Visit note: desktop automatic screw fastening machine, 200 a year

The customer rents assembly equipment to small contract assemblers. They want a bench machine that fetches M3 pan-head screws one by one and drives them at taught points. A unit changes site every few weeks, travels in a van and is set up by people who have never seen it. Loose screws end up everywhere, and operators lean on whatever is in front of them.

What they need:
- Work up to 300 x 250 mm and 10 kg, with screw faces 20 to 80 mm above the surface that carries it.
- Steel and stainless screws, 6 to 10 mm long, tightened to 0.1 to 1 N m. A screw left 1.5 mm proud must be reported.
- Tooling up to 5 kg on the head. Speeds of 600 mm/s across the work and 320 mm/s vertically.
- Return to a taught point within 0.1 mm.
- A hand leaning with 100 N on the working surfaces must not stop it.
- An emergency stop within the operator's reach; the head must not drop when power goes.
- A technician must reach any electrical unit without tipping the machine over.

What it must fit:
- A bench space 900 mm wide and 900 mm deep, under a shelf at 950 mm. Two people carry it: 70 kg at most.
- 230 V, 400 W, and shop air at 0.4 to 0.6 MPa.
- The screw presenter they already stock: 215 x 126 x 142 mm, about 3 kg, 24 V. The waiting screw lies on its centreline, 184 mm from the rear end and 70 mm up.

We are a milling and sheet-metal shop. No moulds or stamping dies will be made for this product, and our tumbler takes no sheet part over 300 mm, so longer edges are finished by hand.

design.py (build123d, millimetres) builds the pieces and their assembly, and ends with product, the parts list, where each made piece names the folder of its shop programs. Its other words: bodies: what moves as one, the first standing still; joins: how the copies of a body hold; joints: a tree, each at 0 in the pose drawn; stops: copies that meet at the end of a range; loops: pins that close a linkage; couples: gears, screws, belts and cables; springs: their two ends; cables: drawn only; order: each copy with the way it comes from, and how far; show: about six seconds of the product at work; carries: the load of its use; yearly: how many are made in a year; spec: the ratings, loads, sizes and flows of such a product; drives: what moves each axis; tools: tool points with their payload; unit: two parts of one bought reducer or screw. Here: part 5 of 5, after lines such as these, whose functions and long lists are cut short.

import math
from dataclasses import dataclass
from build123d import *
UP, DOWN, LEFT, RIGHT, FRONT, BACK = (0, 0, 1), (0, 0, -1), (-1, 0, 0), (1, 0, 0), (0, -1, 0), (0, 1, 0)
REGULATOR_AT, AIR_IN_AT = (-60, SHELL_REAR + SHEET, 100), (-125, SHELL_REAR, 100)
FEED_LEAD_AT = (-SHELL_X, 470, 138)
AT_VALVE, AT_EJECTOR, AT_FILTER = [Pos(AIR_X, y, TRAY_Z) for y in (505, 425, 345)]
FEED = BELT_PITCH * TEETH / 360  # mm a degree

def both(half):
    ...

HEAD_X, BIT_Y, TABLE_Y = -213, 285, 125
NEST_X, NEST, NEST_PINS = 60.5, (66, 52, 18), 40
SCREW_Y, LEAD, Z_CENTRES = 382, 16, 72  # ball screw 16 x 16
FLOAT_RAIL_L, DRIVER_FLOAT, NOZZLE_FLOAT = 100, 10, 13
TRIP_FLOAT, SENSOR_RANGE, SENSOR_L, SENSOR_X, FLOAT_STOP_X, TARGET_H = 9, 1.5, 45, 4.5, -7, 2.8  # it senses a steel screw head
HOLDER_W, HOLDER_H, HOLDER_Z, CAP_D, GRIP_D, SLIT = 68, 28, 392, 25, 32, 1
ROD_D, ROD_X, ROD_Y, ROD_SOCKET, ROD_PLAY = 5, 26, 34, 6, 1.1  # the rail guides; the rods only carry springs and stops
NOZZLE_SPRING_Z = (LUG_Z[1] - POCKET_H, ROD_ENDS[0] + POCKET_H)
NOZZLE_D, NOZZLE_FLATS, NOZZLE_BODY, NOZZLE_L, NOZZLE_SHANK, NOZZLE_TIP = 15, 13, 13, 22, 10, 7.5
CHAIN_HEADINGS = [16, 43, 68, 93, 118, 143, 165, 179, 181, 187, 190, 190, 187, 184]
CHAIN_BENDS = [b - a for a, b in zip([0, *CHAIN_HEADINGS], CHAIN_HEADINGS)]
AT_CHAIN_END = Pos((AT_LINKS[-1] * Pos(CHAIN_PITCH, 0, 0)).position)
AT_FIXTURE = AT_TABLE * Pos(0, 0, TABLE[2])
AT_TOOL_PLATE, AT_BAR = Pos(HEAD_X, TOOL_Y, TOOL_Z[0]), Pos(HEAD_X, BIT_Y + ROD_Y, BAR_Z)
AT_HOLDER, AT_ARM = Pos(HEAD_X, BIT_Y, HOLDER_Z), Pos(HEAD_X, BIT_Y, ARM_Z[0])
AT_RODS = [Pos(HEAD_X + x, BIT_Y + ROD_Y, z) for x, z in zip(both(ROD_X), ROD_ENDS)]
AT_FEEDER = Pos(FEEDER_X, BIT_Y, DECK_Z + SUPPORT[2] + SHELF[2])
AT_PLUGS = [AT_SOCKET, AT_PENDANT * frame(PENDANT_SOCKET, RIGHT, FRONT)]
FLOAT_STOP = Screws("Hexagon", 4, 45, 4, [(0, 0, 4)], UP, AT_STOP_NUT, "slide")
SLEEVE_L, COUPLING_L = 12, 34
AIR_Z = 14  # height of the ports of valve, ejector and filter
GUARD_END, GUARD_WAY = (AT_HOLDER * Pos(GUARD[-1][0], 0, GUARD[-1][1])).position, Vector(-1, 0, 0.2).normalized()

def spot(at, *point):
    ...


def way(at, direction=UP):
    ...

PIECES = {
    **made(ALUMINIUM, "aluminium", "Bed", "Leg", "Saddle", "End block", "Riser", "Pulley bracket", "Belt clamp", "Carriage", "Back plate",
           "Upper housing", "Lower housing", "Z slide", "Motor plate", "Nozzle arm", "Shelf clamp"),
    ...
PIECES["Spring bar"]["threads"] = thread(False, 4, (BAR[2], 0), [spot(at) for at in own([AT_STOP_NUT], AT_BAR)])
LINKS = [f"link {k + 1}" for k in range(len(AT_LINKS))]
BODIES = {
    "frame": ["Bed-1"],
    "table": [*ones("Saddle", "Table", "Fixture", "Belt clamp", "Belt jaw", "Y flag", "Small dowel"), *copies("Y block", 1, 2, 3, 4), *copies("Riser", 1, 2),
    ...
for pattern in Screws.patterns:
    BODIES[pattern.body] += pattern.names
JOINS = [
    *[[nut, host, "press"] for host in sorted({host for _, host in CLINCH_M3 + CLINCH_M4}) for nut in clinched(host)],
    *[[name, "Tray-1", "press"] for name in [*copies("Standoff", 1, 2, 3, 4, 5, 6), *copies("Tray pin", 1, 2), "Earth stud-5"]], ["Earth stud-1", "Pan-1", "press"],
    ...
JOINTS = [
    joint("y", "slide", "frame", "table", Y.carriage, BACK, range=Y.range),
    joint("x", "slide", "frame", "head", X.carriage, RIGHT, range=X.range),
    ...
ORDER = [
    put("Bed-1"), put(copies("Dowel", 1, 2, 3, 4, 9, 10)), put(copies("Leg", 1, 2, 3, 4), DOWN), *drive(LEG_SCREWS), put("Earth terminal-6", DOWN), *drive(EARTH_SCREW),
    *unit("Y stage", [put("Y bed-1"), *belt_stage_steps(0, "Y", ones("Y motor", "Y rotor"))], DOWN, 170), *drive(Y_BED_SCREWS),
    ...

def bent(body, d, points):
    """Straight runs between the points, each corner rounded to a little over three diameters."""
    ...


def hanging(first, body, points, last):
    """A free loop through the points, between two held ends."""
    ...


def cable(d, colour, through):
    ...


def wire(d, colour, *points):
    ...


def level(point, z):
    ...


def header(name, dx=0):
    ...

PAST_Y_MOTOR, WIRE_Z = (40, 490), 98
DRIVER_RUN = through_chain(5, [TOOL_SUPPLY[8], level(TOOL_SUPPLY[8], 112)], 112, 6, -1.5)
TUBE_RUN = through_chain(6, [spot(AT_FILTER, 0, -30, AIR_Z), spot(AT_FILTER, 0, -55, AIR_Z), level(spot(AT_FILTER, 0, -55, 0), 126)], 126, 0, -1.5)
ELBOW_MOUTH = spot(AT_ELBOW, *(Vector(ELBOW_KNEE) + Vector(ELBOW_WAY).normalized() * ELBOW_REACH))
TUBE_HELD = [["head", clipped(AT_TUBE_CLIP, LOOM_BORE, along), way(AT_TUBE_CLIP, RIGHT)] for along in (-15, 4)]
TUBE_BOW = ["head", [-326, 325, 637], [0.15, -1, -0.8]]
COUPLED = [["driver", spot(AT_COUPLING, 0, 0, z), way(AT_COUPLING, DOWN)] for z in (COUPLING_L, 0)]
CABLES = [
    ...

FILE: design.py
    cable(5, "black", DRIVER_RUN[:-1] + hanging(DRIVER_RUN[-1], "head", [(-290, 522, 782), (-336, 480, 746), (-360, 410, 706), (-362, 362, 684)], COUPLED[0]) + COUPLED[1:]
          + [["driver", list(GUARD_END + GUARD_WAY * along), list(-GUARD_WAY)] for along in (SLEEVE_L, 0)]),
    cable(6, "white", TUBE_RUN[:-1] + hanging(TUBE_RUN[-1], "head", [(-280, 516, 776)], TUBE_HELD[0])  # beyond its clip it bows forward, with slack for the whole Z stroke
          + hanging(TUBE_HELD[1], "head", [(-328, 408, 690)], TUBE_BOW)[:-1]
          + hanging(TUBE_BOW, "slide", [(-298, 220, 537), (-282, 205, 466), (-264, 228, 397)], ["nozzle", [-256, 276, 331], [0.2, 0.5, -1]])
          + [["nozzle", ELBOW_MOUTH, [1, 0, -1]]]),
    wire(6, "blue", spot(Pos(REGULATOR_AT), -34, 28, 0), (AIR_IN_AT[0], REGULATOR_AT[1] + 28, AIR_IN_AT[2]), (AIR_IN_AT[0], 578, AIR_IN_AT[2]),
         spot(AT_VALVE, 0, 48, AIR_Z), spot(AT_VALVE, 0, 30, AIR_Z)),
    wire(6, "blue", spot(AT_VALVE, 0, -30, AIR_Z), spot(AT_EJECTOR, 0, 35, AIR_Z)),
    wire(6, "white", spot(AT_EJECTOR, 0, -35, AIR_Z), spot(AT_FILTER, 0, 30, AIR_Z)),

    *[cable(4, colour, hanging(["frame", spot(AT_FEEDER, 1, dy, 32 + dz), list(LEFT)], "frame", [(-432, 290 + dy, 214 + dz), (-454, 340 + dy, 182 + dz), (-422, 445, 146 + dz)],
                               ["frame", [FEED_LEAD_AT[0] - 26, FEED_LEAD_AT[1], FEED_LEAD_AT[2] + dz], list(RIGHT)])
            + bent("frame", 4, [(-325, FEED_LEAD_AT[1], FEED_LEAD_AT[2] + dz), (-300, FEED_LEAD_AT[1], FEED_LEAD_AT[2] + dz),
                                level(PAST_Y_MOTOR, 106 + dz), level(header("presenter"), 106 + dz), header("presenter")]))
      for colour, dy, dz in (("grey", -22, 2.2), ("#9aa07a", -6, -2.2))],
    cable(5, "#cfcab6", hanging(["frame", spot(AT_PLUGS[1], 0, 0, 40), way(AT_PLUGS[1])], "frame", [
        (228, -36, 166), (224, -41, 132), (204, -38, 86), (173, -34, 47), (132, -30, 23), (85, -22, 7), (18, -19, 4), (-52, 8, 4), (-79, 51, 4), (-96, 105, 4), (-138, 108, 4),
        (-141, 55, 4), (-106, 16, 5), (-45, -2, 11), (35, 11, 5), (136, 49, 4), (140, 110, 4), (80, 118, 4), (60, 54, 9), (72, -14, 14), (104, -48, 22), (143, -52, 42)],
        ["frame", spot(AT_PLUGS[0], 0, 0, 40), list(BACK)])),
]



NEST_Y = BIT_Y - TABLE_Y
TRAVERSE = {  # how far the head has come: the headings of the chain's links as it rolls down
    0: CHAIN_HEADINGS,
    60: [0, 15, 42, 67, 93, 118, 144, 166, 181, 182, 188, 190, 189, 185],
    120: [0, 0, 14, 41, 66, 92, 119, 146, 169, 183, 184, 188, 188, 184],
    180: [0, 0, 0, 13, 39, 65, 92, 120, 147, 171, 185, 185, 187, 185],
    240: [0, 0, 0, 0, 12, 38, 64, 92, 121, 149, 173, 186, 184, 185],
    NEST_X - HEAD_X: [0, 0, 0, 0, 2, 21, 48, 76, 105, 134, 161, 179, 186, 184],
}


def traverse(x):
    bends = [b - a - drawn for a, b, drawn in zip([0, *TRAVERSE[x]], TRAVERSE[x], CHAIN_BENDS)]
    chain = {f"chain {k + 1}": bend for k, bend in enumerate(bends) if k not in (5, 7, 9)}
    return {"move": {"x": x, "y": NEST_Y * x / max(TRAVERSE), **chain}, "seconds": 0.25, "steady": True}


SHOW = [
    {"move": {"z": -4.5, "spindle": 360}, "seconds": 0.5}, {"move": {"z": 35}, "seconds": 0.4},
    *[traverse(x) for x in list(TRAVERSE)[1:]],
    {"move": {"z": -18}, "seconds": 0.4},
    {"move": {"z": -27.5, "nozzle float": 9.5, "driver float": TRIP_FLOAT - 1}, "seconds": 0.2},  # the bit enters the recess; springs and weight press it in with 31 N
    {"move": {"z": -33.5, "spindle": 13 * 360}, "seconds": 1, "steady": True},  # twelve turns; a screw 1 mm proud trips the float sensor
    {"move": {"z": 35, "nozzle float": 0, "driver float": 0}, "seconds": 0.6},
    *[traverse(x) for x in list(TRAVERSE)[-2::-1]],
    {"move": {"z": 0}, "seconds": 0.4},
]

product = {
    "name": "Desktop automatic screw fastening machine",
    "yearly": 200,
    "pieces": PIECES,
    "bodies": BODIES,
    "joins": JOINS,
    "joints": JOINTS,
    "couples": [
        {"follows": "y motor", "drive": "y", "ratio": 1 / FEED, "between": ["Drive pulley-1", "Belt jaw-1"], "belt": "Y belt-1"},
        {"follows": "x motor", "drive": "x", "ratio": 1 / FEED, "between": ["Drive pulley-2", "Belt jaw-2"], "belt": "X belt-1"},
        {"follows": "y idler", "drive": "y motor", "between": ["Idler-1", "Drive pulley-1"], "belt": "Y belt-1"},
        {"follows": "x idler", "drive": "x motor", "between": ["Idler-2", "Drive pulley-2"], "belt": "X belt-1"},
        {"follows": "ball screw", "drive": "z", "ratio": -360 / LEAD, "between": ["Ball screw-1", "Ball nut-1"], "unit": True},
        {"follows": "z motor", "drive": "ball screw", "between": ["Z pulley-1", "Z pulley-2"], "belt": "Z belt-1"},
    ],
    "loops": [{"between": [LINKS[-1], "head"], "at": spot(AT_CHAIN_END), "axis": list(BACK)}],
    "stops": [
        {"joint": "driver float", "at": 0, "between": ["Driver holder-1", "Washer M3-1"]},
        {"joint": "driver float", "at": DRIVER_FLOAT, "between": ["Driver holder-1", FLOAT_STOP.names[0]]},
        {"joint": "nozzle float", "at": 0, "between": ["Nozzle arm-1", "Washer M3-2"]},
        {"joint": "nozzle float", "at": NOZZLE_FLOAT, "between": ["Nozzle arm-1", "Driver holder-1"]},
    ],
    "springs": [
        *[{"copy": f"Driver spring-{k + 1}", "from": ["slide", spot(AT_BAR, x, 0, 0)], "to": ["driver", spot(AT_HOLDER, x, ROD_Y, HOLDER_H / 2)]} for k, x in enumerate(both(ROD_X))],
        {"copy": "Nozzle spring-1", "from": ["nozzle", level(spot(AT_RODS[1]), NOZZLE_SPRING_Z[0])], "to": ["driver", level(spot(AT_RODS[1]), NOZZLE_SPRING_Z[1])]},
    ],
    "drives": [  # rated: half the holding torque, through the pulley's pitch radius or the screw's lead at 85 %; at top speed Z has 130 N
        {"joint": "y", "by": ["Y motor-1", "Y rotor-1"], "rated": 80, "peak": 160, "speed": 600},
        {"joint": "x", "by": ["Motor-1", "Rotor-1"], "rated": 52, "peak": 104, "speed": 600},
        {"joint": "z", "by": ["Motor-2", "Rotor-2"], "rated": 200, "peak": 400, "speed": 320, "brake": True},
        {"joint": "spindle", "by": ["Driver nose-1", "Driver spindle-1"], "rated": 0.4, "peak": 1, "speed": 6000},  # its motor lies in the case
    ],
    "tools": [{"on": "Tool plate-1", "at": spot(AT_ARM, 0, 0, -NOZZLE_L), "payload_kg": 5}, {"on": "Table-1", "at": spot(AT_FIXTURE), "payload_kg": 10}],
    "carries": [{"on": ["Fixture-1"], "newtons": 100}],
    "cables": CABLES,
    "order": ORDER,
    "show": SHOW,
    "spec": {"grams": 55000, "volts": 230, "watts": 400,
             "flows": [{"of": "air", "bar": -0.6, "in": spot(AT_ARM, 2, 0, 1 - NOZZLE_L), "out": ELBOW_MOUTH}]},
}
